**Who it is for**
- An integrator that fits driving simulators into the halls of car research centres. It adds its own images and vehicle software, and services the machine on site.
- Drivers must feel lane changes and braking as real travel, not only as tilt.

**What it is**
- An eight-axis driving simulator: an open car cockpit with its own screen on a hexapod, which also travels fore-and-aft and sideways across the hall.
- Two systems a year.

**Motion**
- Payload 1,000 kg, counting cockpit, display and people.
- Travel at least 4.5 m each way; 1.75 m/s fore-and-aft, 2.5 m/s sideways; bursts of 4 m/s².
- From mid-height: 200 mm up and down at 0.4 m/s; 12° of roll, pitch and yaw, one at a time.

**Cockpit**
- Driver and one passenger, with real seats and controls.
- Steering effort up to 10 N m.
- Picture at least 120° wide from the driver's eye.

**Site**
- Indoor hall, 12 x 12 m, 5.5 m clear height, concrete floor for M20 anchors.
- No more than 7,500 kg on the floor.
- 400 V three-phase; control cabinets stand beside the machine.
- The integrator supplies movable steps up to 1 m high, and rolling stairs for rescue.

**Boarding and safety**
- One rider of up to 120 kg at a time gets from the steps to the cockpit.
- Guards 1.1 m high wherever a rider could fall, taking a push of 500 N.
- A runaway on any axis is caught before it damages the machine.
- After a mains failure both riders are out within 10 minutes.

**Service**
- The integrator's fitters exchange a failed hexapod drive within one working day, with hand tools and a hall crane.

**Cost**
- Works cost of €700,000 a system, without cabinets.

**Design reasoning**

**What the bursts ask**

The riders feel the 4 m/s² bursts, so these size the drives. I estimate 4,870 kg moving fore-and-aft and 2,340 kg moving sideways. At 4 m/s² that is 19.5 kN and 9.4 kN, plus friction.

The hexapod carries 1,000 kg. With the legs settled they stand 36° from upright, so the still load is 1,000 × 9.81 / (6 × 0.81) = 2.0 kN a leg. Bursts and tilts load the legs unevenly, so I want several times that.

**Which direction lies on the floor**

One direction must carry the other. Sideways is faster, so it goes on top, where less moves. If it lay below, a runaway at 2.5 m/s would bring ½ × 4,870 × 2.5² = 15.2 kJ. The drives' thrust over a 200 mm buffer adds 28 kN × 0.2 m = 5.6 kJ. A pair of 9 kJ buffers could not take that.

So a welded gantry runs fore-and-aft on three floor beams, 2,280 mm apart, and a sled runs sideways on the gantry. The girders are S355: a 200 x 100 x 12 box on an 8 mm web. The two webs' 48 holes of 240 mm save about 136 kg. Each direction has six size 45 carriages.

**Five metres without a screw**

A ball screw loses. A 50 mm screw, free over 5 m, whirls at (π/5)² × (0.05/4) × 5,170 m/s = 25.5 rad/s, or 244 rev/min. With a 40 mm lead that is 0.16 m/s.

Module 4 racks have no such limit. A 40-tooth pinion has a radius of 80 mm, so a motor with 26 N m (peak 60) and a 10:1 gearbox gives 3.25 kN (peak 7.5). Four motors drive the gantry and two the sled. I rate them at 28 kN and 14 kN peak. At 3 m/s the sled's motors turn at 3,580 rev/min, below their 4,000.

**Straight rails on welded beams**

Rails need a true seat, and the beams are 8.4 m long and pulled by welding. Machining them whole needs a very large mill, which the cost target won't bear for two systems a year. Instead, rails and racks lie on epoxy beds, cast after welding against a levelled bar. Each carriage gets a steel shim ground to its measured gap.

**Six equal legs**

Hydraulic legs would need a power pack and hoses through both cable chains. I choose electric ball screws, with one leg design used six times.

A motor beside the leg would need a belt, and would make the leg at least 342 mm wide (a 140 mm barrel plus a 202 mm housing) where the lower joints of a pair stand 220 mm apart. So the motor sits in line and turns the screw directly. The price is length: 1,119 mm closed for 400 mm of stroke.

The screw is 40 x 20. The motor's 28 N m gives 28 × 2π / 0.02 × 0.9 = 7.9 kN, and 55 N m gives 15.5 kN. A 32 N m brake closes when current fails. The universal joints have forks and crosses of 42CrMo4 and turn on needle bearings; the fork on top of each leg is taller, for 45° of sway.

**Keeping weight off the legs**

All above the legs' steel frame counts as payload, so floor, pillars and screen supports are aluminium. The 12 mm floor weighs about 110 kg; in steel of that thickness it would be 320 kg.

The body panels are 5 mm ABS, formed hot over plugs, because two sets a year cannot pay for steel moulds. The screen is three 50° panels of 1.5 mm aluminium skins on 20 mm foam, at 1,620 mm radius. Steel hoops carry three projectors above the cockpit.

**Getting a rider up two metres**

The cockpit floor is 2,072 mm up. Rolling stairs could reach it, but they would have to straddle rails and gantry at each boarding, so I keep them for rescue. A scissor lift rides on the sled and works wherever the table stops. The integrator's steps lead to a fixed step at 843 mm, then comes the tread at 1,037 mm.

A self-locking 16 kN actuator raises the deck 897 mm with 195 mm of stroke, in 39 s. I estimate 10.5 kN at most for a 120 kg rider.

The guards fold, to keep clear of the moving cockpit. The two main ones are 35 x 8 tube. If one upright of the taller guard took 500 N alone, it would see 500 × 1,003 / 3,844 = 130 MPa, of the 170 MPa that the tube bears when aged after welding. A 30 x 5 tube would see 236 MPa.

**Stopping and getting down**

Cams start a supervised braking curve 1,000 mm before each end of the table. From 3 m/s, braking at 5 m/s² takes 900 mm and 30 ms of delay 90 mm. Behind that stand two hydraulic buffers at each end, good for 18 kJ a pair. The gantry's have 200 mm of stroke. On the sled that would mean 3² / (2 × 0.2) = 22.5 m/s², or 2.3 g, for the riders, so its buffers have 300 mm: 3² / (2 × 0.3) = 15 m/s², or 1.5 g. With body and stroke each is 200 mm longer, which leaves 5.2 − 2 × 0.2 = 4.8 m of travel sideways. The sled brings 10.5 + 4.2 = 14.7 kJ and the gantry 9.7 + 5.6 = 15.3 kJ.

That counts on 2 m/s for the gantry. At 4,000 rev/min its motors would reach 3.35 m/s, and ½ × 4,870 × 3.35² = 27.3 kJ is too much for its buffers. So the safety controller also stops it wherever it passes 2.1 m/s. In 30 ms of delay the drives can add 28 / 4.87 × 0.03 = 0.17 m/s, which makes 2.27 m/s and 12.5 kJ. The sled's motors can reach 3.35 m/s too: 13.1 + 4.2 = 17.3 kJ and 1.9 g. That is too near 18 kJ for an estimated mass, so the sled needs a speed limit as well.

A caught sled runs 35 + 300 = 335 mm past its travel, and its switches must not clear before it stops. Trip cams of 250 mm and slow cams of 1,240 mm would end 265 and 240 mm past it. So they are 350 and 1,360 mm long and end at 365 and 360 mm; the gantry has the same ones.

Each leg has a switch and a rubber buffer at both ends. After the switch 25 mm remain, and I estimate that a runaway needs 23. That counts on its drive to brake with 55 N m; the 32 N m brake alone needs 15 + 8 × 55 / 32 = 29 mm, less what the rubber takes up.

Some mixes of full strokes would bring the frame onto a leg or the parked lift. A separate safety controller works out the pose from a two-channel safety encoder in each leg and stops the machine first.

**Cables**

Two chains of 220 mm bend radius carry the supply: floor to gantry, then gantry to sled. A junction box on the sled feeds legs and lift. The cockpit's lines hang in a loose sleeve.

**Building and serving it**

Floor beams are anchored and levelled first, then come gantry, sled, lift, legs, upper frame and cockpit. A leg comes out whole: two plugs of different sizes and eight M10 screws. Five legs can't hold the cockpit, so jacking props between sled and upper frame must carry it first, at whatever height the leg failed, and lift it off the leg's spigots; their size is to be worked out.

**Check against the brief**

The model that follows does not yet have the props, the guard changes and the sled's speed limit that this text asks for; all three hold up its release.

- Payload: met on leg force for a still, central load, 2.0 kN against 7.8 kN rated; off-centre loads and bursts with tilt are to be tested.
- Travel: met, 5.2 m fore-and-aft and 4.8 m sideways.
- Table speed: met, 2 and 3 m/s.
- Bursts: met on force, 28 kN for 19.5 and 14 kN for 9.4. Lasting force covers only about 2.5 m/s², so motor heat is to be tested.
- Heave: met, 226 mm up and 239 mm down, at 0.55 m/s or more.
- Tilt: met on stroke; 12° of pitch uses about 105 of 200 mm, roll 101 and yaw 65. Clearance under the pose limit is to be tested.
- Seats and controls: met, two seats.
- Steering: met, 12 N m.
- Picture: met by the screen; the arc is 150°, about 140° from an eye 150 mm behind its centre. How well the projectors fill it is to be tested.
- Hall: met. Height stays below 4.65 m in any permitted pose; the swept plan, with the attendant's post, is about 10 m each way.
- Floor load: estimated at about 7,000 kg with full payload, to be weighed.
- Supply and anchors: met, 400 V and M20.
- Boarding: met on actuator force. The passenger also boards by the left door and has to climb across past the gear lever. The integrator's steps must clear the gantry's rail and cable tray. Whether the integrator agrees to both is still to be asked.
- Guard height: missed at the gate, which stands 842 mm above the tread, and at the fixed step, which has none; the other guards reach 1,105 to 1,178 mm. There are no toe boards, and the nose end keeps a gap where the door swings. The gate needs a top 1,100 − 842 = 258 mm higher that folds for runs, the step 1.1 m guards at its open edges, the deck toe boards, and the nose gap a self-closing barrier that slides sideways, so that the door can push it back but a rider can't push it out. All must clear the moving cockpit. Still to be worked out are how a taller gate lifts off its hinges, how the step's 3 mm tube holds its guards beside the rising deck, where toe boards fit under the folded guards, and the barrier's slide.
- Guard strength: met for the main guards' tubes, 130 of 170 MPa. On the nose guard's hinges the push brings 500 × 1.079 = 540 N m, and one holds 450, so how the two share it has to be worked out, as has the strength of wings and barriers; the gate, the hinges and the welded posts are to be tested.
- Runaway: met on buffer energy for the gantry as long as its speed limit works, which is to be tested; open for the sled until it has one too. 3 m/s over 300 mm still means 1.5 g for the riders, and 1,000 × 15 = 15 kN on legs whose brakes hold 32 × 2π / 0.02 = 10 kN each. Whether the legs hold the cockpit against that jolt has to be worked out and then tested, as has a leg's stop on brake and rubber alone; so is the 2 mm of reserve at the ends of their own stroke to be tested.
- Mains failure: to be tested. Backup power in the cabinets settles the legs in 16 s, and four lift runs take 156 s.
- Leg exchange: missed until the props are worked out: their size, their seats on sled and upper frame, and a reach that suits any height at which a leg can fail. The working day is then to be tested.
- Cost: not costed; the parts list has to be priced against the €700,000 before release. Cast beds, sawn and laser-cut weldments, one leg design and formed panels serve it.

design.py (build123d, millimetres) builds the pieces and their assembly, and ends with product, the parts list, where each made piece names the folder of its shop programs. Its other words: bodies: what moves as one, the first standing still; joins: how the copies of a body hold; joints: a tree, each at 0 in the pose drawn; stops: copies that meet at the end of a range; loops: pins that close a linkage; couples: gears, screws, belts and cables; cables: drawn only; order: each copy with the way it comes from, and how far; show: about six seconds of the product at work; stands: false if it is held, hung or bolted down; mounted: what a wall, door or bench holds; slings: cloth or cord fast to two bodies; carries: the load of its use; yearly: how many are made in a year; spec: the ratings, loads, sizes and flows of such a product; drives: what moves each axis; tools: tool points with their payload; tolerances: datums, sizes and fits that matter, by piece. Part 1 of 6:

FILE: design.py
"""Eight-axis driving simulator: an open cockpit with its own screen, on six electric legs, on a sled, on a gantry, on floor rails.

+x points to the cockpit's tail, +y to the driver's right."""
import math
from functools import cache

from build123d import *


CUT = Mode.SUBTRACT
ON = (Align.CENTER, Align.CENTER, Align.MIN)
UP, DOWN, AFT, FORE, RIGHT, LEFT = (0, 0, 1), (0, 0, -1), (1, 0, 0), (-1, 0, 0), (0, 1, 0), (0, -1, 0)
SIDES = (-1, 1)
THIRDS = (0, 120, 240)

# Fasteners: pitch; head diameter and key of ISO 4762; flats and height of ISO 4032; flats, flange and height of DIN 6923.
# Cap screws are class 12.9. The whole machine shakes, so all screws and tie rods carry a locking patch, DIN 267-28.
PITCH = {3: 0.5, 6: 1, 8: 1.25, 10: 1.5, 12: 1.75, 16: 2, 20: 2.5}
HEAD = {3: (5.5, 2.5), 6: (10, 5), 8: (13, 6), 10: (16, 8), 12: (18, 10), 16: (24, 14), 20: (30, 17)}
NUT = {10: (16, 8.4), 12: (18, 10.8)}
FLANGE_NUT = {12: (18, 26, 12)}

# Tracks. Sections are (width, height, wall, corner radius); a track's origin lies under the middle of its rail.
TRAVEL, SLED_TRAVEL = 5200, 4800  # the sled's longer buffers take 200 at each end
PARKED = 640
BEAM, BEAM_L = (200, 100, 12, 18), 8400  # welded from two lengths
BEAM_OFF = 35  # from the rail to the beam's middle
RAIL_W, RAIL_H, RAIL_L, RAIL_PITCH = 45, 38, 7980, 105  # size 45, ISO 12090; two butted lengths drawn as one
# The weldments are longer than the mill. A rail and its racks lie on beds of epoxy, cast after welding against one levelled master bar
# Screws that draw onto epoxy get 50 N m (M12) and 30 N m (M8), which keeps it under 5 MPa
BED_T, RAIL_BED_W = 8, 56
# Each carriage has a steel shim of its own, ground to the gap and the slope that are measured with the frame on jacks over the levelled rails
SHIM_T, SHIM_STOCK = 5.5, 6
BEAM_HOLES = [x + RAIL_PITCH / 2 for x in range(-BEAM_L // 4, BEAM_L // 4, RAIL_PITCH)]  # those past the rail's ends vent the beam
RAIL_HOLES = [x + RAIL_PITCH / 2 for x in range(-RAIL_L // 2, RAIL_L // 2, RAIL_PITCH)]
CARRIAGE_L, CARRIAGE_SEAT_L, CARRIAGE_W, CARRIAGE_H, CARRIAGE_FLANGE = 140, 104, 120, 60, 16
RIDE_H = CARRIAGE_H + SHIM_T
CARRIAGE_HOLES = [(40 * i, 50 * j) for i in SIDES for j in SIDES]
MODULE, PINION_TEETH, RACK_TEETH = 4, 40, 160
TOOTH = math.pi * MODULE
PINION_R, PINION_W = MODULE * PINION_TEETH / 2, 38
SPLINE_TEETH, SPLINE_ROOT_D, SPLINE_TIP_D = 26, 50.6, 54.6  # DIN 5480 W55 x 2; the peak of 600 N m puts 18 MPa on its flanks
RACK_L, RACK_W, RACK_LINE, RACK_OFF = RACK_TEETH * TOOTH, 40, 35, 65
RACK_HOLES = [(round((k + 5) * TOOTH - RACK_L / 2, 1), 14) for k in range(0, RACK_TEETH, 10)]
# A pressure screw takes the thrust at each end of a run of racks; it makes up for 12 either way in the place of its welded block
RACK_STOP, RACK_STOP_L, RACK_STOP_GAP, PRESSURE_SCREW_L, PRESSURE_SCREW_AT = (40, 35), 30, 15, 70, (80, 14)
RACK_RUN = [k * RACK_L for k in (-1, 0, 1)]
RACK_RUN_L = len(RACK_RUN) * RACK_L
RACK_STRIP, RACK_STRIP_L = (20, 35), 6000  # the racks' screws end inside it, 5 from the passing carriages
PLATE_T = 20
BEAM_CAP_HOLES = [(45 * i, 22 * j) for i in SIDES for j in SIDES]
BUFFER_AT = [(-BEAM_OFF + 55 * s, (BEAM[1] + PLATE_T) / 2 + BED_T + RIDE_H) for s in SIDES]  # level with the plates on the carriages
BUFFER_L, BUFFER_STROKE = 445, 200  # a pair takes 18 kJ; the gantry at full speed and full thrust brings 15
SLED_BUFFER_L, SLED_BUFFER_STROKE = 645, 300  # also 18 kJ a pair, for the sled's 15; from 3 m/s the riders feel about 1.5 g
BUFFER_PLATE, BUFFER_PLATE_L, BUFFER_PLATE_AT = (220, 40), 220, (-25, 65)
TRIP, TRIP_L, OVERTRAVEL = (15, 60), 350, 15  # the cams of the travel switches; like the slow cams they outlast the sled's buffers, which end 335 past its travel
CAM_GAP, CAM_SET, CAM_SCREW_IN = 2, 10, 50  # each end of a cam is set under its switch, in a slot that gives 10 either way
CAM_PAD, CAM_PAD_T, CAM_PAD_HOLE = (50, 80), 12, 24
SLOW_ZONE, SLOW_CAM_L = 1000, 1360  # braking from 3 m/s takes 900, and 30 ms of delay 90
ANCHOR_PLATE, ANCHOR_Y = (120, 360), 140
ANCHOR_X = range(-3850, 3851, 700)
DRIVE_SPIGOT, DRIVE_FLANGE, DRIVE_REACH = 180, 15, 60  # IEC 60072 flange 215; from its face to the pinion's middle
DRIVE_HOLES = [(76 * i, 76 * j) for i in SIDES for j in SIDES]

# Gantry
FLOOR_TRACK_Z, FOOT_Z, GIRDER_L = PLATE_T + BEAM[1] + BED_T, 760, 8040
GANTRY_TOP = FOOT_Z - RIDE_H
GANTRY_X, GANTRY_Y, GAUGE = 295, -PARKED, 1500
TRUCKS = (-2280, 0, 2280)
TRUCK_Z, TRUCK_HALF, TRUCK_X, TRUCK_PAD_L = FLOOR_TRACK_Z + RIDE_H, 133, 520, 160
RAM = (520, 200)  # carries a striker out to meet the buffers 35 past the travel
X_DRIVES = (-160, 160)
BAY = GIRDER_L / 3
BAYS = (-BAY, 0, BAY)
WEB_X, WEB_T, WEB_HOLE, WEB_PITCH, WEB_HOLE_Z = 789, 8, 240, 335, 450
CHORD_Z, CHORD_IN = GANTRY_TOP - BED_T - BEAM[1], GAUGE / 2 - BEAM_OFF - BEAM[0] / 2
GIRDER_FLANGE, GIRDER_FLANGE_X = (120, 12), 760
WEB_Z = TRUCK_Z + PLATE_T + GIRDER_FLANGE[1]
CROSS_PLATE_T = 12
TIE, DECK_T = (60, 50, 6, 10), 8
DECK_Z = CHORD_Z + TIE[1]
TIES = (30 - GIRDER_L / 2, -BAY / 2, BAY / 2, GIRDER_L / 2 - 30)
DECK_SCREW_X, DECK_SCREW_IN = 450, 15
CHAIN_W, CHAIN_H, CHAIN_R, CHAIN_PITCH, CHAIN_END_T = 270, 100, 220, 60, 9
CHAIN_LOWER, CHAIN_UPPER = 29 * CHAIN_PITCH, 26 * CHAIN_PITCH
CHAIN_HOLES = [(30, 100 * s) for s in SIDES]
SLEEPERS, SEAT_EARTH = (30, 1450, 2850), (-38, 125)
Y_CHAIN_AT = (1345, -250, 550)
X_CHAIN_AT = (932, GANTRY_Y - 2.5 * WEB_PITCH, 23)
TRAY_L, TRAY_W, TRAY_H, TRAY_T = 2900, 290, 50, 3
TRAY_BRACKETS, TRAY_BRACKET_T = (30, 1035, 2375), 10
CHAIN_ARM, CHAIN_ARM_L, CHAIN_SEAT = (80, 80, 5, 8), 470, (100, 280)

# Sled
HEX_X = 65  # the hexapod's centre
FOOT_Y, FOOT, FOOT_CARRIAGES = 785, (670, 200), (-260, 260)  # the carriages stand clear of the corners, so their screws go in from above
FOOT_HOLES, KEY_HOLE_D = [(at + x, y) for at in FOOT_CARRIAGES for x, y in CARRIAGE_HOLES], 22
SLED_Z = FOOT_Z + PLATE_T
CORNER, CORNER_L, CORNER_R, CORNER_CAP_T = (200, 100, 8, 12), 400, 965, 6
SLED_BEAM, SLED_BEAM_R = (150, 100, 6, 10), 520
SLED_BEAM_L = round(2 * (CORNER_R - CORNER[0] / 2 - SLED_BEAM_R / 2) / math.sin(math.radians(60)), 2)
BELLY_T, BELLY_SIDE, BELLY_CORNER = 12, 570, 740
PEDESTAL, PEDESTAL_L, PEDESTAL_R = (300, 140, 8, 12), 90, 955
STRIKER, SWITCH_LUG, SLOW_SWITCH_X = (200, 50), (40, 75), 170
Y_DRIVES = (-80, 240)
RACK_SHIFT = sum(Y_DRIVES) / 2  # the gantry's racks are centred on their pinions
GANTRY_RACK_RUN = [run - RACK_SHIFT for run in RACK_RUN]
Y_DRIVE_X = GANTRY_X - GAUGE / 2 + RACK_OFF + RACK_LINE + PINION_R
BOX, BOX_AT = (450, 380, 640), (75, 140)
BOX_HOLES = [(180 * i, 140 * j) for i in SIDES for j in SIDES]
BOX_ENTRY, BOX_ENTRY_Z = (300, 110), 190
POST_D, POST_L, POST_X, POST_Z = 60, 540, 1530, 900
POST_FOOT, POST_FOOT_L = (70, 8), 130
POST_BANDS, SLEEVE_D, SLEEVE_OFF, SLEEVE_SIDE, SLEEVE_CLAMP_DROP, SLEEVE_CLAMP_W = (185, 430), 48, 62, 140, 60, 35
BUNDLE_AT, BUNDLE_TIE_X = (-350, 960), (1185, 950)
LIFT_ARM, LIFT_ARM_L, LIFT_ARM_Y, LIFT_ARMS = (100, 60, 8, 12), 1800, -725, (175, 740)

# Hexapod: radius, half spacing and height of the pairs of joints
LOWER_R, LOWER_HALF, LOWER_Z = 920, 110, 1060
UPPER_R, UPPER_HALF, UPPER_Z = 575, 80, 1975
STROKE, SETTLED, LEAD = 400, 10, 20


def polar(radius, across, angle, z):
    return Vector(radius, across, z).rotate(Axis.Z, angle) + Vector(HEX_X, 0, 0)


LEG_ENDS = [(polar(LOWER_R, s * LOWER_HALF, a, LOWER_Z), polar(UPPER_R, -s * UPPER_HALF, a + s * 60, UPPER_Z)) for a in THIRDS for s in SIDES]
LEGS = [Plane(low, x_dir=Vector(UP).cross(high - low), z_dir=high - low) for low, high in LEG_ENDS]
LEG_L = (LEG_ENDS[0][1] - LEG_ENDS[0][0]).length
LOWER_TURN = math.degrees(math.atan2(LEGS[1].x_dir.Y, LEGS[1].x_dir.X))  # of a clevis's axis on its pad
UPPER_TURN = 60 - LOWER_TURN

# Universal joints. A fork's origin is the joint's centre, its bore lies along y and its base below.
EAR_R, EAR_T, FORK_BASE_T, FORK_CORNER, SPIGOT_D, SPIGOT_H = 25, 18, 18, 12, 40, 4
YOKE_GAP, YOKE_H, YOKE_W = 45, 78, 80
UPPER_YOKE_H = 95  # lets a leg sway 45 degrees under the platform; at its foot it sways 30 at most
CLEVIS_GAP, CLEVIS_H, CLEVIS_W = 96, 70, 100
YOKE_HOLES = [(27 * i, 13 * j) for i in SIDES for j in SIDES]
CLEVIS_HOLES = [(38 * i, 36 * j) for i in SIDES for j in SIDES]
PIN_D, CROSS_PIN_L, TRUNNION_L, TRUNNION_IN = 20, 70, 50, 10.5  # the trunnions lie captive between the cross pin and the caps
CROSS_BORE = PIN_D - 0.03  # 0.05 tight on the pins
NEEDLE_D, NEEDLE_L, NEEDLE_COLLAR, NEEDLE_COLLAR_T = 27, 14, 35.5, 4.2
CROSS_HALF, CROSS_FLAT = CLEVIS_GAP / 2 - NEEDLE_COLLAR_T - 0.05, YOKE_GAP / 2 - NEEDLE_COLLAR_T - 0.05
CROSS = [(0, -CROSS_HALF), (17, -CROSS_HALF), (18, 1 - CROSS_HALF), (18, -30), (26, -20), (26, 20), (18, 30), (18, CROSS_HALF - 1), (17, CROSS_HALF), (0, CROSS_HALF)]

# Legs: heights along the leg from its lower joint
COVER_D, COVER_WALL, COVER_Z, COVER_L = 220, 3, 83, 845
COVER_SCREW_Z, COVER_SCREWS = 92, (30, 150, 270)
HOUSING_Z, HOUSING_L, HOUSING_PCD = 100, 222, 186
FOOT_TOP = 104
BRAKE_Z, BRAKE_L, BRAKE_PCD = 194, 64, 132
STATOR_Z, STATOR_D, STACK, AIR_GAP_D, ROTOR_BORE = 228, 170, 70, 112, 80
BEARING_HOUSING_Z = HOUSING_Z + HOUSING_L
BEARING_RIB, BEARING_T = (342, 354), 17.25  # 30206, ISO 355
SHOULDER_Z = BEARING_RIB[1] + BEARING_T
HUB_L = 100
HUB_Z = BEARING_RIB[0] - BEARING_T - HUB_L
SEAL_BORE, SEAL_D, SEAL_T, SEAL_Z = 40, 68, 7, BEARING_HOUSING_Z - 5  # DIN 3760; keeps the grease of screw and bearings from the motor and the dry brake
TAB_WASHER_T, TAB_W = 1.25, 5  # MB6, ISO 2982
KEYS = {"Rotor key": (275, 50), "Brake key": (BRAKE_Z - 21.5, 20)}  # middle and length, DIN 6885 8 x 7
SCREW_D, SCREW_END = 40, 928
BARREL_D, BARREL_WALL, BARREL_Z, BARREL_L, TIE_ROD_PCD, TIE_ROD_L = 140, 5, 340, 572, 164, 620  # the bore is ground to H8
HEAD_Z = BARREL_Z + BARREL_L
# Past each end of the range a leg has 26 of room: its switch trips at 1, and its buffer, met at 11, gives 15.
# From 500 mm/s it needs 23 after the switch: 15 for 30 ms of delay, and 8 to brake at 55 N m
LEG_BUFFER, LEG_BUFFER_T, LEG_TRIP, LEG_RUN_OUT = (126, 102), 30, 1, 11
PISTON_Z, PISTON_L, PISTON_SLEEVE_UP = 432, 38, 2
PISTON_LOW, PISTON_HIGH = PISTON_Z - SETTLED, PISTON_Z + PISTON_L + STROKE - SETTLED
LEG_BUFFER_Z = (PISTON_LOW - LEG_RUN_OUT - LEG_BUFFER_T, PISTON_HIGH + LEG_RUN_OUT)
NUT_HOLES = [(27.6 * i, 27.6 * j) for i in SIDES for j in SIDES]  # DIN 69051 flange, 78 circle
ROD_D, ROD_BORE, ROD_Z, PLUG_L = 79.92, 64, 464, 30
PLUG_Z = LEG_L - UPPER_YOKE_H - PLUG_L
ROD_L = round(PLUG_Z - ROD_Z, 2)
SWITCH_Z = (PISTON_LOW + PISTON_SLEEVE_UP - LEG_TRIP, PISTON_HIGH + LEG_TRIP)
SWITCH_BUSH_D, SWITCH_BUSH_T, SWITCH_REACH = 24, 3, 4  # a plastic bush keeps the barrel's steel 6 away from a switch all round
SWITCH_PORT_D = 32  # in the cover over each switch; a plug shuts the lower one and the bellows the upper
BARREL_VENTS, FOOT_EARTH = (180, 270), (62, 30)
GREASE_SIDE, GREASE_Z, GREASE_PORT_D = 90, PISTON_Z - 7, 16  # with the leg settled, the nut's nipple stands behind a port in the barrel and a plug in the cover
SOCKETS = SIGNAL_SOCKET, POWER_SOCKET = [(30 * s, 62) for s in SIDES]  # M17 and M23: neither plug fits the other's socket
BOARD, BOARD_T, BOARD_CORNER, BOARD_Y, STANDOFF_L = (80, 40), 1.6, 3, -52, 5
BOARD_HOLES = [(35 * s, 0) for s in SIDES]
FOOT_BLOCKS = {"Stator connector": ((60, -10), (20, 32)), "Sensor connector": ((-62, 5), (14, 36))}  # place and size of the plug-in terminal blocks on the foot cap
ENCODER_HOLES, ENCODER_SEAT = [(36 * s, 0) for s in SIDES], 10
BELLOWS_D, BELLOWS_Z, BELLOWS_L, BELLOWS_FOLDS, BELLOWS_NECK, CLIP_W = 280, 768, 265, 14, 79.5, 9
FOOT_CAP = [(0, 5), (20, 5), (20, 0.5), (20.5, 0), (109, 0), (110, 1), (110, 5), (106.7, 5), (106.7, 21), (105.7, 22), (84.98, 22), (84.98, 25.5), (84.48, 26), (0, 26)]
MOTOR_HOUSING = [(85.5, 0), (100.5, 0), (101, 0.5), (101, 221.5), (100.5, 222), (85.53, 222), (85.03, 221.5), (85.03, 128), (82.5, 128), (82.5, 106), (22, 106), (22, 94), (85, 94), (85, 0.5)]
BEARING_HOUSING = [(34.5, -5), (84.5, -5), (85, -4.5), (85, 0), (100.5, 0), (101, 0.5), (101, 17.5), (100.5, 18), (64.9, 18), (64.9, 58), (63.9, 59), (48, 59), (48, 48), (31.5, 48), (31, 47.5),
                   (31, 32), (27.5, 32), (27.5, 20), (31, 20), (31, 2.5), (31.5, 2), (34, 2), (34, -4.5)]
ROTOR_HUB = [(15.5, 0), (39.48, 0), (39.98, 0.5), (39.98, 75), (44, 75), (44, 80), (20, 80), (20, 98.5), (19.3, 100), (15.5, 100), (15, 99.5), (15, 0.5)]
PISTON = [(32.5, 0), (58.95, 0), (59.95, 1), (59.95, 30), (64.5, 30), (64.5, PISTON_L - 1), (63.5, PISTON_L), (40, PISTON_L), (40, ROD_Z - PISTON_Z), (32, ROD_Z - PISTON_Z), (32, 0.5)]
PISTON_SLEEVE = [(60.5, 0), (63.85, 0), (64.85, 1), (64.85, 27), (63.85, 28), (60.5, 28), (60, 27.5), (60, 0.5)]
ROD_PLUG = [(0, 0), (15, 0), (15, -9.5), (15.5, -10), (30.8, -10), (31.8, -9), (31.8, 0), (39.75, 0), (39.75, 29), (38.75, 30), (20.5, 30), (20, 29.5), (20, 25), (0, 25)]
LEG_HEAD = [(41.5, -11), (63.9, -11), (64.9, -10), (64.9, 0), (105.7, 0), (106.7, 1), (106.7, 19), (105.7, 20), (55, 20), (55, 52), (54, 53), (45.5, 53), (45, 52.5), (45, 45), (43, 45), (42.5, 44.5), (42.5, -5),
            (41, -5), (41, -10.5)]
STEADY_RING = [(13, 0), (30.7, 0), (31.7, 1), (31.7, 24), (30.7, 25), (4.5, 25), (4.5, 15), (12.5, 15), (12.5, 0.5)]

# Upper frame and floor
UPPER_PAD_Z, UPPER_PAD_T = UPPER_Z + CLEVIS_H, 15
UPPER_PAD_BOLTS = [(-130, -115), (-130, 115), (-15, 0)]
UPPER_BEAM, UPPER_BEAM_R = (80, 60, 6, 10), 200
UPPER_BEAM_L = round(2 * UPPER_BEAM_R * math.tan(math.radians(60)), 2)
FLOOR_Z, FLOOR_T, FLOOR_SEAM = UPPER_PAD_Z + UPPER_PAD_T, 12, 280
FLOOR_TOP = FLOOR_Z + FLOOR_T
FLOOR_BOLTS = [(round(p.X, 2), round(p.Y, 2)) for a in THIRDS for x, y in UPPER_PAD_BOLTS for p in [polar(UPPER_R + x, y, a + 60, 0)]]
FLOOR_WASHER_D, FLOOR_WASHER_T = 35, 5  # DIN 6340; spreads a bolt's 70 kN to about 100 MPa on the aluminium
FLOOR_BEAM, FLOOR_BEAM_L, FLOOR_BEAM_X, FLOOR_BEAM_Y = (60, 60, 8, 0), 1780, 200, 735
FLOOR_TIES = (-650, 1050)
FRAME_Z = FLOOR_Z - FLOOR_BEAM[1]
OUTRIGGER, OUTRIGGER_Z, OUTRIGGER_L, OUTRIGGER_CAP_T = (60, 80, 5, 0), 1890, 900, 3
OUTRIGGER_X = -230  # midway between two legs, and 170 clear of the rising lift
LONG_OUTRIGGER, RIGHT_OUTRIGGER_Y, FRONT_OUTRIGGERS_X = (-2040, -595), 930, (-910, -720)
UNDER_BEAM, UNDER_BEAM_Y = (60, 70, 5, 0), (-1555, -360)
SQUARE = (40, 40, 3, 0)
PACKER, PACKER_L = (50, 30), 50
STEP, STEP_AT, STEP_T = (660, 200), (1120, -700), 25
STEP_SCREWS = [(840, -FLOOR_BEAM_Y), (1040, -FLOOR_BEAM_Y), (FLOOR_TIES[1], -635)]
STEP_BATTEN, STEP_BATTEN_L, STEP_BATTEN_AT = (36, 25), 420, (1050, -685)
DUCT_AT, DUCT_D, DUCT_L = (1265, -25), 60, 160
DASH_ENTRY = (-90, -20)  # the cables of dashboard, pedals and steering hang under the floor and come up here
FLOOR_EARTH = (1180, 70)

# Cockpit shell: rings of (height at x = 0, rise toward the tail, nose, tail, half width)
SHELL_WALL, SHELL_Z, SEAM, GLUE_GAP = 5, 2005, 5, 0.1
SHELL_SIDE_R, SHELL_END_R, SHELL_WIDEST, NOSE_CORNER, TAIL_CORNER = 12000, 3000, 200, 90, 280
BELT_Z, BELT_RISE = 2810, 0.03
SHELL_RINGS = [(1960, 0, -850, 1360, 832), (2082, 0, -850, 1360, 832), (2102, 0, -849, 1354, 829), (2128, 0, -846, 1339, 822),
               (2158, 0, -845, 1328, 820), (2200, 0, -843, 1326, 820), (2370, 0.03, -830, 1348, 815),
               (2559, 0.108, -794, 1365, 798), (2571, 0.108, -789, 1363, 797), (2583, 0.108, -781, 1356, 795.5),
               (BELT_Z - 14, BELT_RISE, -564, 1272, 769), (BELT_Z - 7.5, BELT_RISE, -557, 1268, 766), (BELT_Z - 2.5, BELT_RISE, -549, 1262, 760), (BELT_Z, BELT_RISE, -539, 1254, 752)]
SHELL_BANDS = [(0, 1), (1, 4), (4, 7), (7, 9), (9, 10), (10, 13)]  # rings that flow into one another, from crease to crease
FACET_AXIS = (900, -250)  # the corners of the tail's sunken facets are (angle about this axis, height)
TAIL_DIAMOND = [(-35.5, 2545), (-53, 2375), (-55, 2335), (-54, 2290), (-41, 2105), (-10, 2105)]
TAIL_WEDGE = [(-35.5, 2550), (-26, 2690), (-47.5, 2682)]  # it ends at the shoulder, over which the sheet would not follow it
FACET_DEPTH, FACET_BEVEL = 8, 30  # flat enough for the hot sheet to follow
DOOR_X, DOOR_Z, DOOR_IN, TAIL_TOP = (-320, 645), 2155, 705, 2808
FLANGE_W, FLANGE_T = 60, 8
DOOR_DRAFT = 1.1  # a door is formed and trimmed leaning by this much
NOSE_SCREWS = [(-400, -785), (-770, -450), (-770, 450), (-400, 785)]
SILL_SCREWS = [(-150, 790), (200, 794), (550, 790)]
TAIL_SCREWS = [(720, -785), (1150, -724), (1300, -350), (1300, 350), (1150, 724), (720, 785)]
REAR_DECK_T, REAR_DECK_EDGE, REAR_DECK_WELL = 30, (1275, 770), (930, 630)
GLASS_T, GLASS_TOP, GLASS_Y = 4, 3040, 724
WIND_SCREEN_X, WIND_SCREEN_R, GROOVE, GROOVE_W = (720, 1215), 340, 12, 6  # the pane is bedded in silicone

# Doors and pillars: the left ones
HINGE_AT, HINGE_Z, HINGE_T, DOOR_SWING, DOOR_STOP_R = (-280, -778), (2160, 2400), 15, 52, 45
HINGE_PIN_L, DOOR_RIB_T, HINGE_CLIP_Z = 40, 10, 2 * HINGE_T + 0.5
STRIKE, STRIKE_Z, BUMPER_H, BUMPER_SQUEEZE = (60, 60), 2520, 15, 0.5
DOOR_PANEL_T, DOOR_PANEL_X, DOOR_BAR, DOOR_BAR_L = 4, (-215, 640), (30, 10), 950
A_PILLAR, A_PILLAR_AT, A_PILLAR_L = (50, 50, 4, 0), (-365, 660), 620
B_PILLAR_AT, PILLAR_CAP_T = (672, 680), 6
B_PILLAR_L = TAIL_TOP - PILLAR_CAP_T - FLOOR_TOP
LATCH_AT, LATCH_SQUARE, GRIP_SEAT, GRIP_L = (618, 2645), 11, 98, 80
LATCH_THREAD, LATCH_FLATS = 22, 20  # the usual cut-out of quarter-turn latches: the flats clock the body and a nut holds it
TONGUE_SEAT, TONGUE_T, TONGUE_W, TONGUE_RAMP = -48.2, 5, 22, (9, 3)  # the ramp draws the door in over its last 3
TONGUE_PAD, TONGUE_PAD_T, TONGUE_PAD_RIVETS = (36, 110), 3, [(0, 45 * s) for s in SIDES]
LATCH_SWITCH_DROP = SQUARE[0] + 1  # its face stands 1 proud of the pillar, inside the plastic pad that the tongue rides on
# A spring holds a bolt up in a keeper on each door; only current or the service key draws it
LOCK_AT, LOCK_LUG, LOCK_LUG_T, LOCK_D, LOCK_L, BOLT_D, BOLT_TRAVEL = (622, 678, 2425), (50, 36), 10, 36, 85, 10, 12
KEEPER, KEEPER_T, KEEPER_GAP = (36, 44), 8, 3
POST_T, SAIL_X, SAIL_HOLES = 20, -315, (30, 100)
SAIL = [(0, 0), (130, 0), (135, 235), (75, 240), (5, 110)]
WINDOW_POST, WINDOW_POST_X, WINDOW_POST_HOLES = (54, 200), (585, 654), (12, 42)
MIRROR, MIRROR_AT, MIRROR_HOLES = (125, 110, 46), (-112, 92), [(45, 30), (45, 80)]
SEAT_AT, SEAT_HOLES = (380, 370), [(230 * i, 205 * j) for i in SIDES for j in SIDES]
PEDALS_AT, SHIFTER_AT, DASH_X = (-350, -370), (150, 0), -200  # the pedals stand 1020 from the backrest
CAB_STOP_AT, STOP_POST_L = (330, 0), 330  # the stop button is at the driver's hand, beside the gear lever
BUTTON_PLATE, BUTTON_PLATE_T, BUTTON_OFF = (100, 120), 6, 15
UNIT_HOLES = [(0, 70 * s) for s in SIDES]
STOP_HOLES = [(0, 45 * s) for s in SIDES]
DASH_BEAM_Z, COLUMN_RAKE, COLUMN_DROP, COLUMN_L, COLUMN_PLATE_T = 2630, 22, 95, 440, 15
COLUMN_HOLES = [(42 * i, 42 * j) for i in SIDES for j in SIDES]

# Screen: three panels on a curved girder, centred on the driver
SCREEN_AT, SCREEN_R, SCREEN_Z, SCREEN_H, PANEL_ANGLE = (400, -350), 1620, 2360, 1310, 50
SKIN_T, CORE_T, RIM_T = 1.5, 20, 20
RIM_R, RIM_HOLES = SCREEN_R + SKIN_T + CORE_T / 2, (-23, -11, 0, 11, 23)
ARC_W, ARC_T, ARC_Z = 180, 10, OUTRIGGER_Z + OUTRIGGER[1]
WALL_T, WALL_H = 3, SCREEN_Z - ARC_Z - 2 * ARC_T
WINDOW, WINDOW_Z, WINDOWS = (190, 245, 15), 170, (-18.75, -6.25, 6.25, 18.75)
SCREEN_POSTS = [(1772, -24.1), (1772, -9), (1772, 9), (1772, 24.1)]
WALL_POSTS, RIVET_Z, RIVET_HOLE = (-24.1, 24.1), range(45, 326, 70), 5
EDGE_STRIP, SPLICE_T = (25, 3), 5

# Hoops and projectors
HOOP_D, HOOP_WALL, HOOP_BEND, CROWN_Z, CROWN_T = 40, 3, 120, 3790, 8
RIB_GRIP = 0.05  # interference of an end plug's ribs once they are bent over in the tube
HOOPS = {"Left front hoop": [(730, -690, FLOOR_TOP), (730, -690, 3055), (250, -760, 3590), (250, -760, CROWN_Z)],
         "Right front hoop": [(730, 690, FLOOR_TOP), (730, 690, 2970), (270, 60, 3580), (270, 60, CROWN_Z)],
         "Left rear hoop": [(1115, -470, FLOOR_TOP), (1115, -470, 3035), (775, -430, CROWN_Z - HOOP_D / 2), (640, -660, CROWN_Z - HOOP_D / 2)],
         "Right rear hoop": [(1115, 470, FLOOR_TOP), (1115, 470, 2960), (770, 340, CROWN_Z - HOOP_D / 2), (530, 75, CROWN_Z - HOOP_D / 2)]}
HOOP_SOCKET_D, HOOP_SOCKET_L, HOOP_SCREW_Z = 60, 200, 150
CROWN = [(180, -830), (490, -790), (700, -620), (620, 170), (180, 130)]
CROWN_WINDOWS = [[(260, -700), (420, -680), (610, -560), (600, -450), (260, -450)], [(260, -330), (590, -330), (570, -100), (260, -20)]]
PROJECTORS = [(440, -730, 130), (545, -390, 180), (495, -40, 230)]  # place and heading; the beams cross
STAY_X, STAYS = 205, [(-805, 73), (-350, 0), (105, -73)]  # y on the crown, angle on the screen
STAY_EYE_T = 5

# Boarding lift
LIFT_X, LIFT_Y, LIFT_HALF = (-30, 1560), -1295, 300
LIFT_STROKE = 195  # raises the deck by 900; its one rider, of 120 kg, asks 10.5 kN at most
LIFT_L, LIFT_MID = LIFT_X[1] - LIFT_X[0], sum(LIFT_X) / 2
CHANNEL, LIFT_LOW, LIFT_HIGH = (35, 56, 8), 826, 1003
BEARER, BEARER_L, BEARER_X, BEARER_SCREW_Y = (60, 30), 1020, 635, 312
LIFT_END, LIFT_RESTS = (30, 40, 3, 0), (480, 1380)
PIVOT_X, SCISSOR_SPAN = 1480, 1320
SCISSOR_ANGLE = math.degrees(math.atan2(LIFT_HIGH - LIFT_LOW, SCISSOR_SPAN))
SCISSOR_HALF = math.hypot(LIFT_HIGH - LIFT_LOW, SCISSOR_SPAN) / 2
SCISSOR_W, SCISSOR_TIP, SCISSOR_TAPER_X, SCISSOR_T, OUTER_ARM_Y, INNER_ARM_Y = 70, 40, 500, 20, 260, 235
SCISSOR_TIE = (60, 50, 6, 0)
LOWER_TIE, UPPER_TIE, END_TIE_X = Pos(585, 0) * Rot(0, 0, 180), Pos(45, 57), 540  # the actuator pushes from a tie of the outer arms to one of the inner arms
LIFT_LEAD_BEND = 25  # the deck's leads turn about the scissor's middle pivot, so they need no more length as it opens
LUG_PIN, LUG_T, LUG_GAP, EYE_SLEEVE = (75, 15), 15, 33, (16, 1.5)
ROLLER_D, SHOULDER_D, PIVOT_BUSH_D, PIVOT_WASHER_T, END_PLAY = 39.2, 16, 18, 4, 0.4
PIVOT_COLLAR_D, PIVOT_COLLAR_T, ROLLER_CHEEK_X, ROLLER_CHEEK_T = 50, 5, 130, 6
ROLLER_SEAT, PIVOT_SEAT = 15, 14  # how deep the axles stand in the arms; a pivot's head keeps 1.2 of play for the welded frames' scatter
AXLE_BOSS_D, AXLE_BOSS_GRIP = 22, 0.06  # a steel boss, pressed into the arm, takes each axle's shoulder and its nut's 35 kN (85 N m)
PIVOT_WASHER = [(8.6, 0), (17.7, 0), (18, 0.3), (18, 3.7), (17.7, PIVOT_WASHER_T), (8.6, PIVOT_WASHER_T), (8.1, 3.5), (8.1, 0.5)]
TREAD_T, TREAD_PITCH, TREAD_GROOVE = 6, 100, (10, 1)
TREAD_Z = LIFT_HIGH + CHANNEL[1] / 2
APRON_X, APRON_W, APRON_BEARERS = (55, 1080), 145, (150, 480, 800, 1030)  # along the doorway the tread runs on to within 50 of the sill
LIFT_STEP, LIFT_STEP_L = (170, 35, 3, 0), 760
RAIL_POST_L, RAIL_POST_Z, RAIL_POST_X, MID_POST_X, END_RAIL_Z = 255, 965, -10, (690, 880), 1200
TUBE_D, TUBE_WALL, TUBE_BEND, RUNG_D, RUNG_WALL = 30, 5, 90, 25, 3
# The two folding guards have a heavier tube. All frames are bent in T4, welded, and then aged:
# 500 N at any corner (EN 280) asks 100 MPa at most, of the 170 that they then bear
GUARD_D, GUARD_WALL = 35, 8
LOCK_HINGE_D, LOCK_HINGE_T, LOCK_HINGE_NECK = 50, 14, 36
LOCK_SWITCH_IN, LOCK_SWITCH_OUT = 8, 14  # a switch in one hinge of each frame sees its bolt only when it is home in the standing notch
# Two guards fold up from the deck's ends, and a wing swings out from each along a side. All four then stand 1100 or more above the tread
GUARD_TOP, WING_TOP = TREAD_Z + TREAD_T + 1160, TREAD_Z + TREAD_T + 1090
NOSE_PIVOT, END_PIVOT = (30, LIFT_Y, 1118), (1580, -1270, 1200)
WING_OFF, WING_LAYER, WING_FOOT, WING_RUNGS, WING_LUG_T = 28, 43, 125, (150, 340), 15  # from a guard's upright to its wing's hinges
# Two barriers swing up from the back wing's free end across the deck, so the rider travels in a bay that is railed on all four sides
BARRIER_REACH, BARRIER_OFF, BARRIER_L, BARRIER_PITCH, BARRIER_POST = 510, 10, 420, 510, (20, 50)
BARRIER_POST_Y = BARRIER_REACH - TUBE_D / 2 - LOCK_HINGE_T - BARRIER_POST[0] / 2
GUARDS = {"Front": (WING_TOP - NOSE_PIVOT[2] - WING_FOOT, 540), "Back": (WING_TOP - END_PIVOT[2] - WING_FOOT, BARRIER_POST_Y - (BARRIER_POST[0] + TUBE_D) / 2),
          "End": (390, GUARD_TOP - END_PIVOT[2])}  # hinge to hinge, and reach
END_RUNGS, HINGE_BLOCK_L = (50, 500), 90
NOSE_UPRIGHT, NOSE_STILE, NOSE_RAIL_END, NOSE_RUNG = 241, 10, -290, 560  # outward from the deck's middle; the door swings in past the stile, under the top rail
NOSE_SILL, NOSE_SILL_L, NOSE_H = (40, GUARD_D), 570, GUARD_TOP - NOSE_PIVOT[2]
NOSE_FOOT, LIFT_STOP_UP, GUARD_SWITCH_DROP = LOCK_HINGE_NECK + NOSE_SILL[0], 930, 51
BARRIER_SWITCH_Z = END_PIVOT[2] - WING_LAYER + BARRIER_OFF  # the switch in the latch post lies level with the folded top barrier
GATE_POST, GATE_Y, GATE_SWING = (30, 30), LIFT_Y - LIFT_HALF - 15, 82  # inward; the back guard, when it stands, stops it at a passage of 520
HINGE_POST, LATCH_POST = (1545, 965, 1950), (807, 905, 1750)  # x, foot, top
GATE_X, GATE_Z, GATE_W, GATE_H, GATE_BAR_Z, GATE_HINGES = 847, 1237, 650, 627, 238, (1370, 1720)
GATE_STOP, GATE_STOP_T, GATE_STOP_Z, GATE_STOP_HOLES = (85, 40), 10, (1330, 1665), [(-22, 10 * s) for s in SIDES]
GATE_LATCH_Z, GATE_SWITCH_Z, PLUNGER_THREAD, PLUNGER_TRAVEL, PLUNGER_BEVEL = 1600, 1540, 38, 12, 8
CONTROL, CONTROL_Z, CONTROL_HOLES = (40, 90, 40), 1700, [(0, 55 * s) for s in SIDES]
# The attendant's post stands on the floor, clear of all that moves, with a stop button and a station that sends and calls the lift
CALL_POST_AT, CALL_POST_L, CALL_STOP_Z, CALL_STATION_Z = (4600, -2300), 1300, 1230, 1050


# ---------------------------------------------------------------- shapes that many pieces share

def bar(section, length, mitre=0):
    """A flat or a box tube along x, about its middle; a mitre shortens the +y side at both ends."""
    width, height, wall, corner = (*section, 0, 0)[:4]
    with BuildPart() as stock:
        with BuildSketch(Plane.YZ):
            for less, mode in ((0, Mode.ADD), (wall, CUT))[:1 + bool(wall)]:
                if corner > less:
                    RectangleRounded(width - 2 * less, height - 2 * less, corner - less, mode=mode)
                else:
                    Rectangle(width - 2 * less, height - 2 * less, mode=mode)
        extrude(amount=length / 2 + (width if mitre else 0), both=True)
        for s in SIDES if mitre else ():
            split(bisect_by=Plane((s * length / 2, 0, 0), z_dir=(s, math.tan(math.radians(mitre)), 0)), keep=Keep.BOTTOM)
    return stock.part


def pipe(diameter, wall, length):
    with BuildPart() as tube:
        with BuildSketch():
            Circle(diameter / 2)
            Circle(diameter / 2 - wall, mode=CUT)
        extrude(amount=length)
    return tube.part


def turned(half_section):
    with BuildPart() as body:
        with BuildSketch(Plane.XZ):
            Polygon(*half_section, align=None)
        revolve(axis=Axis.Z)
    return body.part


def plate(size, thickness, corner=5, holes=(), hole_d=0):
    with BuildPart() as flat:
        with BuildSketch():
            RectangleRounded(*size, corner)
            if holes:
                with Locations(*holes):
                    Circle(hole_d / 2, mode=CUT)
        extrude(amount=thickness)
    return flat.part


def bent_tube(points, diameter, wall, radius):
    with BuildPart() as tube:
        with BuildLine() as path:
            FilletPolyline(*points, radius=radius)
        with BuildSketch(Plane(points[0], z_dir=Vector(points[1]) - Vector(points[0]))):
            Circle(diameter / 2)
            Circle(diameter / 2 - wall, mode=CUT)
        sweep(path=path.wire())
    return tube.part


def curved(radius, width, height):
    """One panel's share of a ring about the screen's axis, with its middle on +x."""
    with BuildPart() as ring:
        with BuildSketch(Plane.XZ.rotated((0, 0, -PANEL_ANGLE / 2))):
            with Locations((radius, 0)):
                Rectangle(width, height, align=Align.MIN)
        revolve(axis=Axis.Z, revolution_arc=PANEL_ANGLE)
    return ring.part


@cache
def tapped(d, depth):
    """A blind tapped hole down from the origin; its core is drilled three pitches deeper."""
    core, end = (d - PITCH[d]) / 2, depth + 3 * PITCH[d]
    return turned([(0, 0), (0, -end - 0.6 * core), (core, -end), (core, -depth), (d / 2, -depth), (d / 2, 0)])


def block(x0, x1, y0, y1, z0, z1):
    return Solid.make_box(x1 - x0, y1 - y0, z1 - z0, Plane((x0, y0, z0)))


def circle_of(diameter, count, start=0):
    return [on_circle(diameter / 2, start + 360 * k / count) for k in range(count)]


def on_circle(radius, angle):
    return radius * math.cos(math.radians(angle)), radius * math.sin(math.radians(angle))


def at_height(points, z, flip=False):
    return [Pos(x, y, z) * Rot(180 * flip, 0, 0) for x, y in points]


def shifted(points, by):
    return [(x + by[0], y + by[1]) for x, y in points]


def facing(origin, direction):
    return Plane(origin, z_dir=direction).location


def radial(radius, angle, z):
    return Rot(0, 0, angle) * Pos(radius, 0, z) * Rot(0, 90, 0)


# ---------------------------------------------------------------- standard parts

def make_cap_screw(d, length):
    head, key = HEAD[d]
    with BuildPart() as screw:
        Cylinder(head / 2, d, align=ON)
        with Locations((0, 0, -length)):
            Cylinder(d / 2, length, align=ON)
        with BuildSketch(Plane.XY.offset(d)):
            RegularPolygon(key / 2, 6, major_radius=False)
        extrude(amount=-0.55 * d, mode=CUT)
    return screw.part


def make_pressure_screw():
    with BuildPart() as screw:
        with BuildSketch():
            RegularPolygon(NUT[12][0] / 2, 6, major_radius=False)
        extrude(amount=7.5)
        with Locations((0, 0, -PRESSURE_SCREW_L)):
            Cylinder(6, PRESSURE_SCREW_L, align=ON)
    return screw.part


def make_button_screw():
    with BuildPart() as screw:
        add(turned([(0, -12), (3, -12), (3, 0), (5.25, 0), (5.25, 0.5), (4.4, 1.9), (2.2, 3.3), (0, 3.3)]))
        with BuildSketch(Plane.XY.offset(3.3)):
            RegularPolygon(2, 6, major_radius=False)
        extrude(amount=-2, mode=CUT)
    return screw.part


def make_set_screw():
    with BuildPart() as screw:
        add(turned([(0, -12), (4.4, -12), (5, -11.4), (5, 0), (0, 0)]))
        with BuildSketch():
            RegularPolygon(2.5, 6, major_radius=False)
        extrude(amount=-4.7, mode=CUT)
    return screw.part


def make_nut(d):
    with BuildPart() as nut:
        with BuildSketch():
            RegularPolygon(NUT[d][0] / 2, 6, major_radius=False)
            Circle(d / 2, mode=CUT)
        extrude(amount=NUT[d][1])
    return nut.part


def make_flange_nut(d):
    flats, flange, tall = FLANGE_NUT[d]
    with BuildPart() as nut:
        with BuildSketch():
            RegularPolygon(flats / 2, 6, major_radius=False)
        extrude(amount=tall)
        Cylinder(flange / 2, 2, align=ON)
        Hole(d / 2)
    return nut.part


def make_large_washer():
    return turned([(4.2, 0), (12, 0), (12, 2), (4.2, 2)])


def make_cam_washer():
    return pipe(20, 4.75, 2)


def make_floor_washer():
    return pipe(FLOOR_WASHER_D, (FLOOR_WASHER_D - 13) / 2, FLOOR_WASHER_T)


def make_earth_stud():
    with BuildPart() as stud:
        add(turned([(0, -10), (3, -10), (3, 0), (6, 0), (6, 3), (0, 3)]))
        with BuildSketch():
            RegularPolygon(5, 6, major_radius=False)
        extrude(amount=8)
    return stud.part


def make_shoulder_screw(length):
    r, top = SHOULDER_D / 2 - 0.02, length + 0.2  # ISO 7379
    with BuildPart() as screw:
        add(turned([(0, -18), (6, -18), (6, 0), (r, 0), (r, top), (12, top), (12, top + 11), (0, top + 11)]))
        with BuildSketch(Plane.XY.offset(top + 11)):
            RegularPolygon(4, 6, major_radius=False)
        extrude(amount=-6, mode=CUT)
    return screw.part


def make_dowel(d, length):
    r = d / 2 + 0.01  # m6
    return turned([(0, 0), (r - 0.5, 0), (r, 1.5), (r, length - 1.5), (r - 0.5, length), (0, length)])


def make_key(width, height, length):
    with BuildPart() as key:
        with BuildSketch(Plane.YZ):
            SlotOverall(length, width, rotation=90)
        extrude(amount=height)
    return key.part


def make_stop_button():
    with BuildPart() as station:
        add(plate((30, 110), 5, holes=STOP_HOLES, hole_d=6.6))
        add(plate((68, 68), 53, 8))
        add(turned([(0, 53), (15, 53), (15, 73), (20, 73), (20, 86), (12, 92), (0, 92)]))
    return station.part


# ---------------------------------------------------------------- tracks and their drives

def make_rail_beam():
    with BuildPart() as beam:
        add(bar(BEAM, BEAM_L / 2))
        with Locations(*[(x, -BEAM_OFF, BEAM[1] / 2) for x in BEAM_HOLES]):
            Hole(6, BEAM[2])
    return beam.part


def rack_beam(s):
    with BuildPart() as beam:
        add(make_rail_beam())
        with Locations(*[(run + x - s * BEAM_L / 4, RACK_OFF + y - BEAM_OFF, BEAM[1] / 2) for run in GANTRY_RACK_RUN for x, y in RACK_HOLES if s * (run + x) > 0]):
            Hole(4, BEAM[2])
    return beam.part


def make_left_rack_beam():
    return rack_beam(1)


def make_right_rack_beam():
    return rack_beam(-1)


def make_beam_cap():
    return plate(BEAM[:2], PLATE_T, BEAM[3], BEAM_CAP_HOLES, 16)


def make_anchor_plate():
    return plate(ANCHOR_PLATE, PLATE_T, 10, [(0, s * ANCHOR_Y) for s in SIDES], 22)  # for the building's M20 anchor bolts


def make_rack_strip():
    with BuildPart() as strip:
        add(bar(RACK_STRIP, RACK_STRIP_L))
        with Locations(*[facing((run + x, 0, z + BED_T - RACK_STRIP[1] / 2), RIGHT) for run in RACK_RUN for x, z in RACK_HOLES]):
            Hole(4)
    return strip.part


def make_rail_bed():
    return plate((RAIL_L, RAIL_BED_W), BED_T, 2, [(x, 0) for x in RAIL_HOLES], 14)


def make_floor_rack_bed():
    return plate((RACK_STRIP_L, RACK_W), BED_T, 2)


def make_gantry_rack_bed():
    return plate((RACK_STRIP_L, RACK_W), BED_T + SHIM_T, 2, [(run + x, y - RACK_W / 2) for run in RACK_RUN for x, y in RACK_HOLES], 10)


def make_carriage_shim():
    return plate((CARRIAGE_SEAT_L, CARRIAGE_W), SHIM_T, 2, CARRIAGE_HOLES, 13.5)


RACK_STOP_Z = RACK_STOP[1] / 2 - BED_T


def make_rack_stop():
    with BuildPart() as stop:
        add(bar(RACK_STOP, RACK_STOP_L))
        with Locations(facing((0, 0, PRESSURE_SCREW_AT[1] - RACK_STOP_Z), AFT)):
            Hole(6)
    return stop.part


def cam(length):
    with BuildPart() as strip:
        with BuildSketch():
            RectangleRounded(length, TRIP[1], 3)
            with GridLocations(length - 2 * CAM_SCREW_IN, 1, 2, 1):
                SlotCenterToCenter(2 * CAM_SET, 11, rotation=90, mode=CUT)
        extrude(amount=TRIP[0])
    return strip.part


def make_trip_cam():
    return cam(TRIP_L)


def make_slow_cam():
    return cam(SLOW_CAM_L)


def make_cam_pad():
    return plate(CAM_PAD, CAM_PAD_T, 5, [(0, CAM_PAD_HOLE)], 10)


TRIP_Y = [BEAM_OFF + s * (CAM_PAD_T + (BEAM[0] + TRIP[0]) / 2) for s in SIDES]  # the cams lie on a beam's outer or inner side
TRIP_DROP = 38  # from a switch's nut to its face


def make_travel_switch():
    return proximity_switch(TRIP_DROP, 12)


def proximity_switch(below, above):
    with BuildPart() as switch:
        add(turned([(0, -below), (6, -below), (6, above), (0, above)]))
        with BuildSketch():
            RegularPolygon(8.5, 6, major_radius=False)  # the lock nut keeps the gap as set
        extrude(amount=4)
    return switch.part


def rail_bar(length, play):
    w, waist, h = RAIL_W / 2 + play, 17 + play, RAIL_H + play
    half = [(w, 0), (w, 16), (waist, 21), (waist, 25), (w, 30), (w, h - 2), (w - 2, h)]
    with BuildPart() as rail:
        with BuildSketch(Plane.YZ):
            Polygon(*half, *[(-y, z) for y, z in half[::-1]], align=None)
        extrude(amount=length / 2, both=True)
    return rail.part


def make_profile_rail():
    with BuildPart() as rail:
        add(rail_bar(RAIL_L, 0))
        with Locations(*[(x, 0, RAIL_H) for x in RAIL_HOLES]):
            CounterBoreHole(7, 10, 17, RAIL_H)
    return rail.part


def make_carriage():
    with BuildPart() as carriage:
        add(block(-CARRIAGE_L / 2, CARRIAGE_L / 2, -41, 41, 10, CARRIAGE_H - 2))
        add(block(-CARRIAGE_SEAT_L / 2, CARRIAGE_SEAT_L / 2, -CARRIAGE_W / 2, CARRIAGE_W / 2, CARRIAGE_H - CARRIAGE_FLANGE, CARRIAGE_H))
        add(rail_bar(CARRIAGE_L, 0.05), mode=CUT)
        with Locations(*CARRIAGE_HOLES):
            Hole(6)
    return carriage.part


def make_rack():
    slope, tip, root = math.tan(math.radians(20)), RACK_LINE + MODULE, RACK_LINE - 1.25 * MODULE
    half = TOOTH / 4 - 0.1  # half a tooth on the pitch line, less the backlash
    flank = [(half + 1.25 * MODULE * slope, root), (half - MODULE * slope, tip)]
    teeth = [(RACK_L / 2 - (k + 0.5) * TOOTH + x, y) for k in range(RACK_TEETH) for x, y in flank + [(-x, y) for x, y in flank[::-1]]]
    with BuildPart() as rack:
        with BuildSketch():
            Polygon((-RACK_L / 2, root), (-RACK_L / 2, 0), (RACK_L / 2, 0), (RACK_L / 2, root), *teeth, align=None)
        extrude(amount=RACK_W)
        with Locations(*at_height(RACK_HOLES, RACK_W)):
            CounterBoreHole(4.5, 7.5, 9, RACK_W)
    return rack.part


def spline(play=0):
    """The section of a drive's splined shaft; with play, that of its pinion's bore. The flanks are drawn straight"""
    middle, slope = (SPLINE_ROOT_D + SPLINE_TIP_D) / 4, math.tan(math.radians(30))
    flank = [(r, 90 / SPLINE_TEETH + math.degrees(((middle - r) * slope + play / 10) / r)) for r in (SPLINE_ROOT_D / 2 + play, SPLINE_TIP_D / 2 + play)]
    return [on_circle(r, 360 * k / SPLINE_TEETH + a) for k in range(SPLINE_TEETH) for r, a in [(r, -a) for r, a in flank] + flank[::-1]]

def make_pinion():
    base = PINION_R * math.cos(math.radians(20))

    def unwound(radius):
        pressure = math.acos(min(base / radius, 1))
        return math.degrees(math.tan(pressure) - pressure)

    flank = [(r, 90 / PINION_TEETH + unwound(PINION_R) - unwound(r)) for r in (PINION_R + MODULE * k for k in (-1.25, -0.6, 0, 0.5, 1))]
    with BuildPart() as pinion:
        with BuildSketch():
            Polygon(*[on_circle(r, 360 * k / PINION_TEETH + a) for k in range(PINION_TEETH) for r, a in [(r, -a) for r, a in flank] + flank[::-1]], align=None)
            Polygon(*spline(0.2), align=None, mode=CUT)
        extrude(amount=PINION_W / 2, both=True)
    return pinion.part


def make_table_motor():
    with BuildPart() as case:
        add(plate((190, 190), DRIVE_FLANGE, 15, DRIVE_HOLES, 13.5))
        add(turned([(0, -11), (DRIVE_SPIGOT / 2, -11), (DRIVE_SPIGOT / 2, 0), (82, 0), (82, 200), (47, 200), (47, 605), (42, 610), (0, 610)]))
        with BuildSketch(Plane.XY.offset(200)) as motor:
            Rectangle(140, 140)
            chamfer(motor.vertices(), 28)
        extrude(amount=355)
        with Locations(*[facing((70, 22 * s, 520), AFT) for s in SIDES]):
            Cylinder(13, 25, align=ON)  # power and encoder sockets
        with Locations((0, 0, -11)):
            Cylinder(35.03, 111, align=ON, mode=CUT)
    return case.part


def make_table_motor_shaft():
    end = -DRIVE_REACH - PINION_W / 2
    with BuildPart() as shaft:
        add(turned([(0, end + PINION_W), (35, end + PINION_W), (35, 99.9), (0, 99.9)]))
        with BuildSketch(Plane.XY.offset(end + 1)):
            Polygon(*spline(), align=None)
        extrude(amount=PINION_W - 1)
        with Locations(SHAFT_END):
            add(tapped(20, 42), mode=CUT)  # DIN 332
    return shaft.part


SHAFT_END = facing((0, 0, 1 - DRIVE_REACH - PINION_W / 2), DOWN)


def make_pinion_washer():
    with BuildPart() as washer:
        Cylinder(35, 8, align=ON)
        Hole(11)
    return washer.part


def make_buffer_plate():
    with BuildPart() as stop:
        add(bar(BUFFER_PLATE, BUFFER_PLATE_L))
        with Locations(-Vector(BUFFER_PLATE_AT)):
            with Locations(*BEAM_CAP_HOLES):
                Hole(8.75)
            with Locations(*BUFFER_AT):
                Hole(10)
    return stop.part


def shock_absorber(length, stroke):
    head, body = length - 20, length - 20 - stroke
    return turned([(0, -20), (10, -20), (10, 0), (40, 0), (40, body), (14, body), (14, head), (28, head), (28, length), (0, length)])


def make_table_buffer():
    return shock_absorber(BUFFER_L, BUFFER_STROKE)


def make_sled_buffer():
    return shock_absorber(SLED_BUFFER_L, SLED_BUFFER_STROKE)


# ---------------------------------------------------------------- gantry

def make_girder_web():
    with BuildPart() as web:
        with BuildSketch():
            Rectangle(BAY, CHORD_Z - WEB_Z, align=(Align.CENTER, Align.MIN))
            with Locations((0, WEB_HOLE_Z - WEB_Z)), GridLocations(WEB_PITCH, 1, 8, 1):
                Circle(WEB_HOLE / 2, mode=CUT)
        extrude(amount=WEB_T)
    return web.part


def make_girder_flange():
    return bar(GIRDER_FLANGE, GIRDER_L / 2)


def make_cross_plate():
    inner = GIRDER_FLANGE_X - GIRDER_FLANGE[0] / 2 - 1
    half = [(280, FLOOR_TRACK_Z + 6), (330, TRUCK_Z), (inner, TRUCK_Z), (inner, WEB_Z), (WEB_X, WEB_Z), (WEB_X, CHORD_Z), (CHORD_IN - 1, CHORD_Z), (CHORD_IN - 1, DECK_Z)]
    with BuildPart() as cross:
        with BuildSketch():
            Polygon(*half, *[(-x, z) for x, z in half[::-1]], align=None)
            with Locations(*[(x, FLOOR_TRACK_Z + RACK_LINE + PINION_R) for x in X_DRIVES]):
                Circle(DRIVE_SPIGOT / 2 + 0.5, mode=CUT)  # room to set the mesh
                with Locations(*DRIVE_HOLES):
                    Circle(6, mode=CUT)
            with Locations((-TRUCK_X, 420), (0, 490), (TRUCK_X, 420)):
                Circle(WEB_HOLE / 2, mode=CUT)
        extrude(amount=CROSS_PLATE_T)
    return cross.part


def make_carriage_pad():
    with BuildPart() as pad:
        Box(TRUCK_PAD_L, 2 * TRUCK_HALF, PLATE_T, align=ON)
        with Locations(*CARRIAGE_HOLES):
            Hole(6.75)
        with Locations((0, TRIP_Y[0])):
            Hole(6)  # M12 x 1
    return pad.part


def make_gantry_ram():
    return plate(RAM, PLATE_T)


def make_gantry_tie():
    with BuildPart() as tie:
        add(bar(TIE, 2 * CHORD_IN))
        with Locations((0, 0, TIE[1] / 2)), GridLocations(2 * DECK_SCREW_X, 2 * DECK_SCREW_IN, 2, 2):
            Hole(3, TIE[2])
    return tie.part


DECK_HOLES = [(i * DECK_SCREW_X, j * (BAY / 2 - DECK_SCREW_IN)) for i in SIDES for j in SIDES]


def make_deck_sheet():
    return plate((2 * CHORD_IN - 26, BAY - 2), DECK_T, 5, DECK_HOLES, 8)


def make_tray_bracket():
    reach, top = Y_CHAIN_AT[0] + TRAY_W / 2 - GANTRY_X - WEB_X - WEB_T, Y_CHAIN_AT[2] - TRAY_T
    with BuildPart() as bracket:
        with BuildSketch():
            Polygon((0, WEB_Z + 20), (90, WEB_Z + 20), (130, top - 110), (reach, top - 40), (reach, top), (0, top), align=None)
        extrude(amount=TRAY_BRACKET_T)
    return bracket.part


def make_chain_tray():
    with BuildPart() as tray:
        with BuildSketch(Plane.YZ) as section:
            with Locations((0, -TRAY_T)):
                Rectangle(TRAY_W, TRAY_H, align=(Align.CENTER, Align.MIN))
            Rectangle(TRAY_W - 2 * TRAY_T, TRAY_H, align=(Align.CENTER, Align.MIN), mode=CUT)
            fillet(section.vertices().group_by(Axis.Y)[1], TRAY_T)
            fillet(section.vertices().group_by(Axis.Y)[0], 2 * TRAY_T)
        extrude(amount=TRAY_L)
        with Locations(*CHAIN_HOLES):
            Hole(3.5)
    return tray.part


def make_chain_arm():
    return bar(CHAIN_ARM, CHAIN_ARM_L)


def make_chain_seat():
    return plate(CHAIN_SEAT, PLATE_T, 10, [(0, y) for _, y in CHAIN_HOLES] + [SEAT_EARTH], 6)
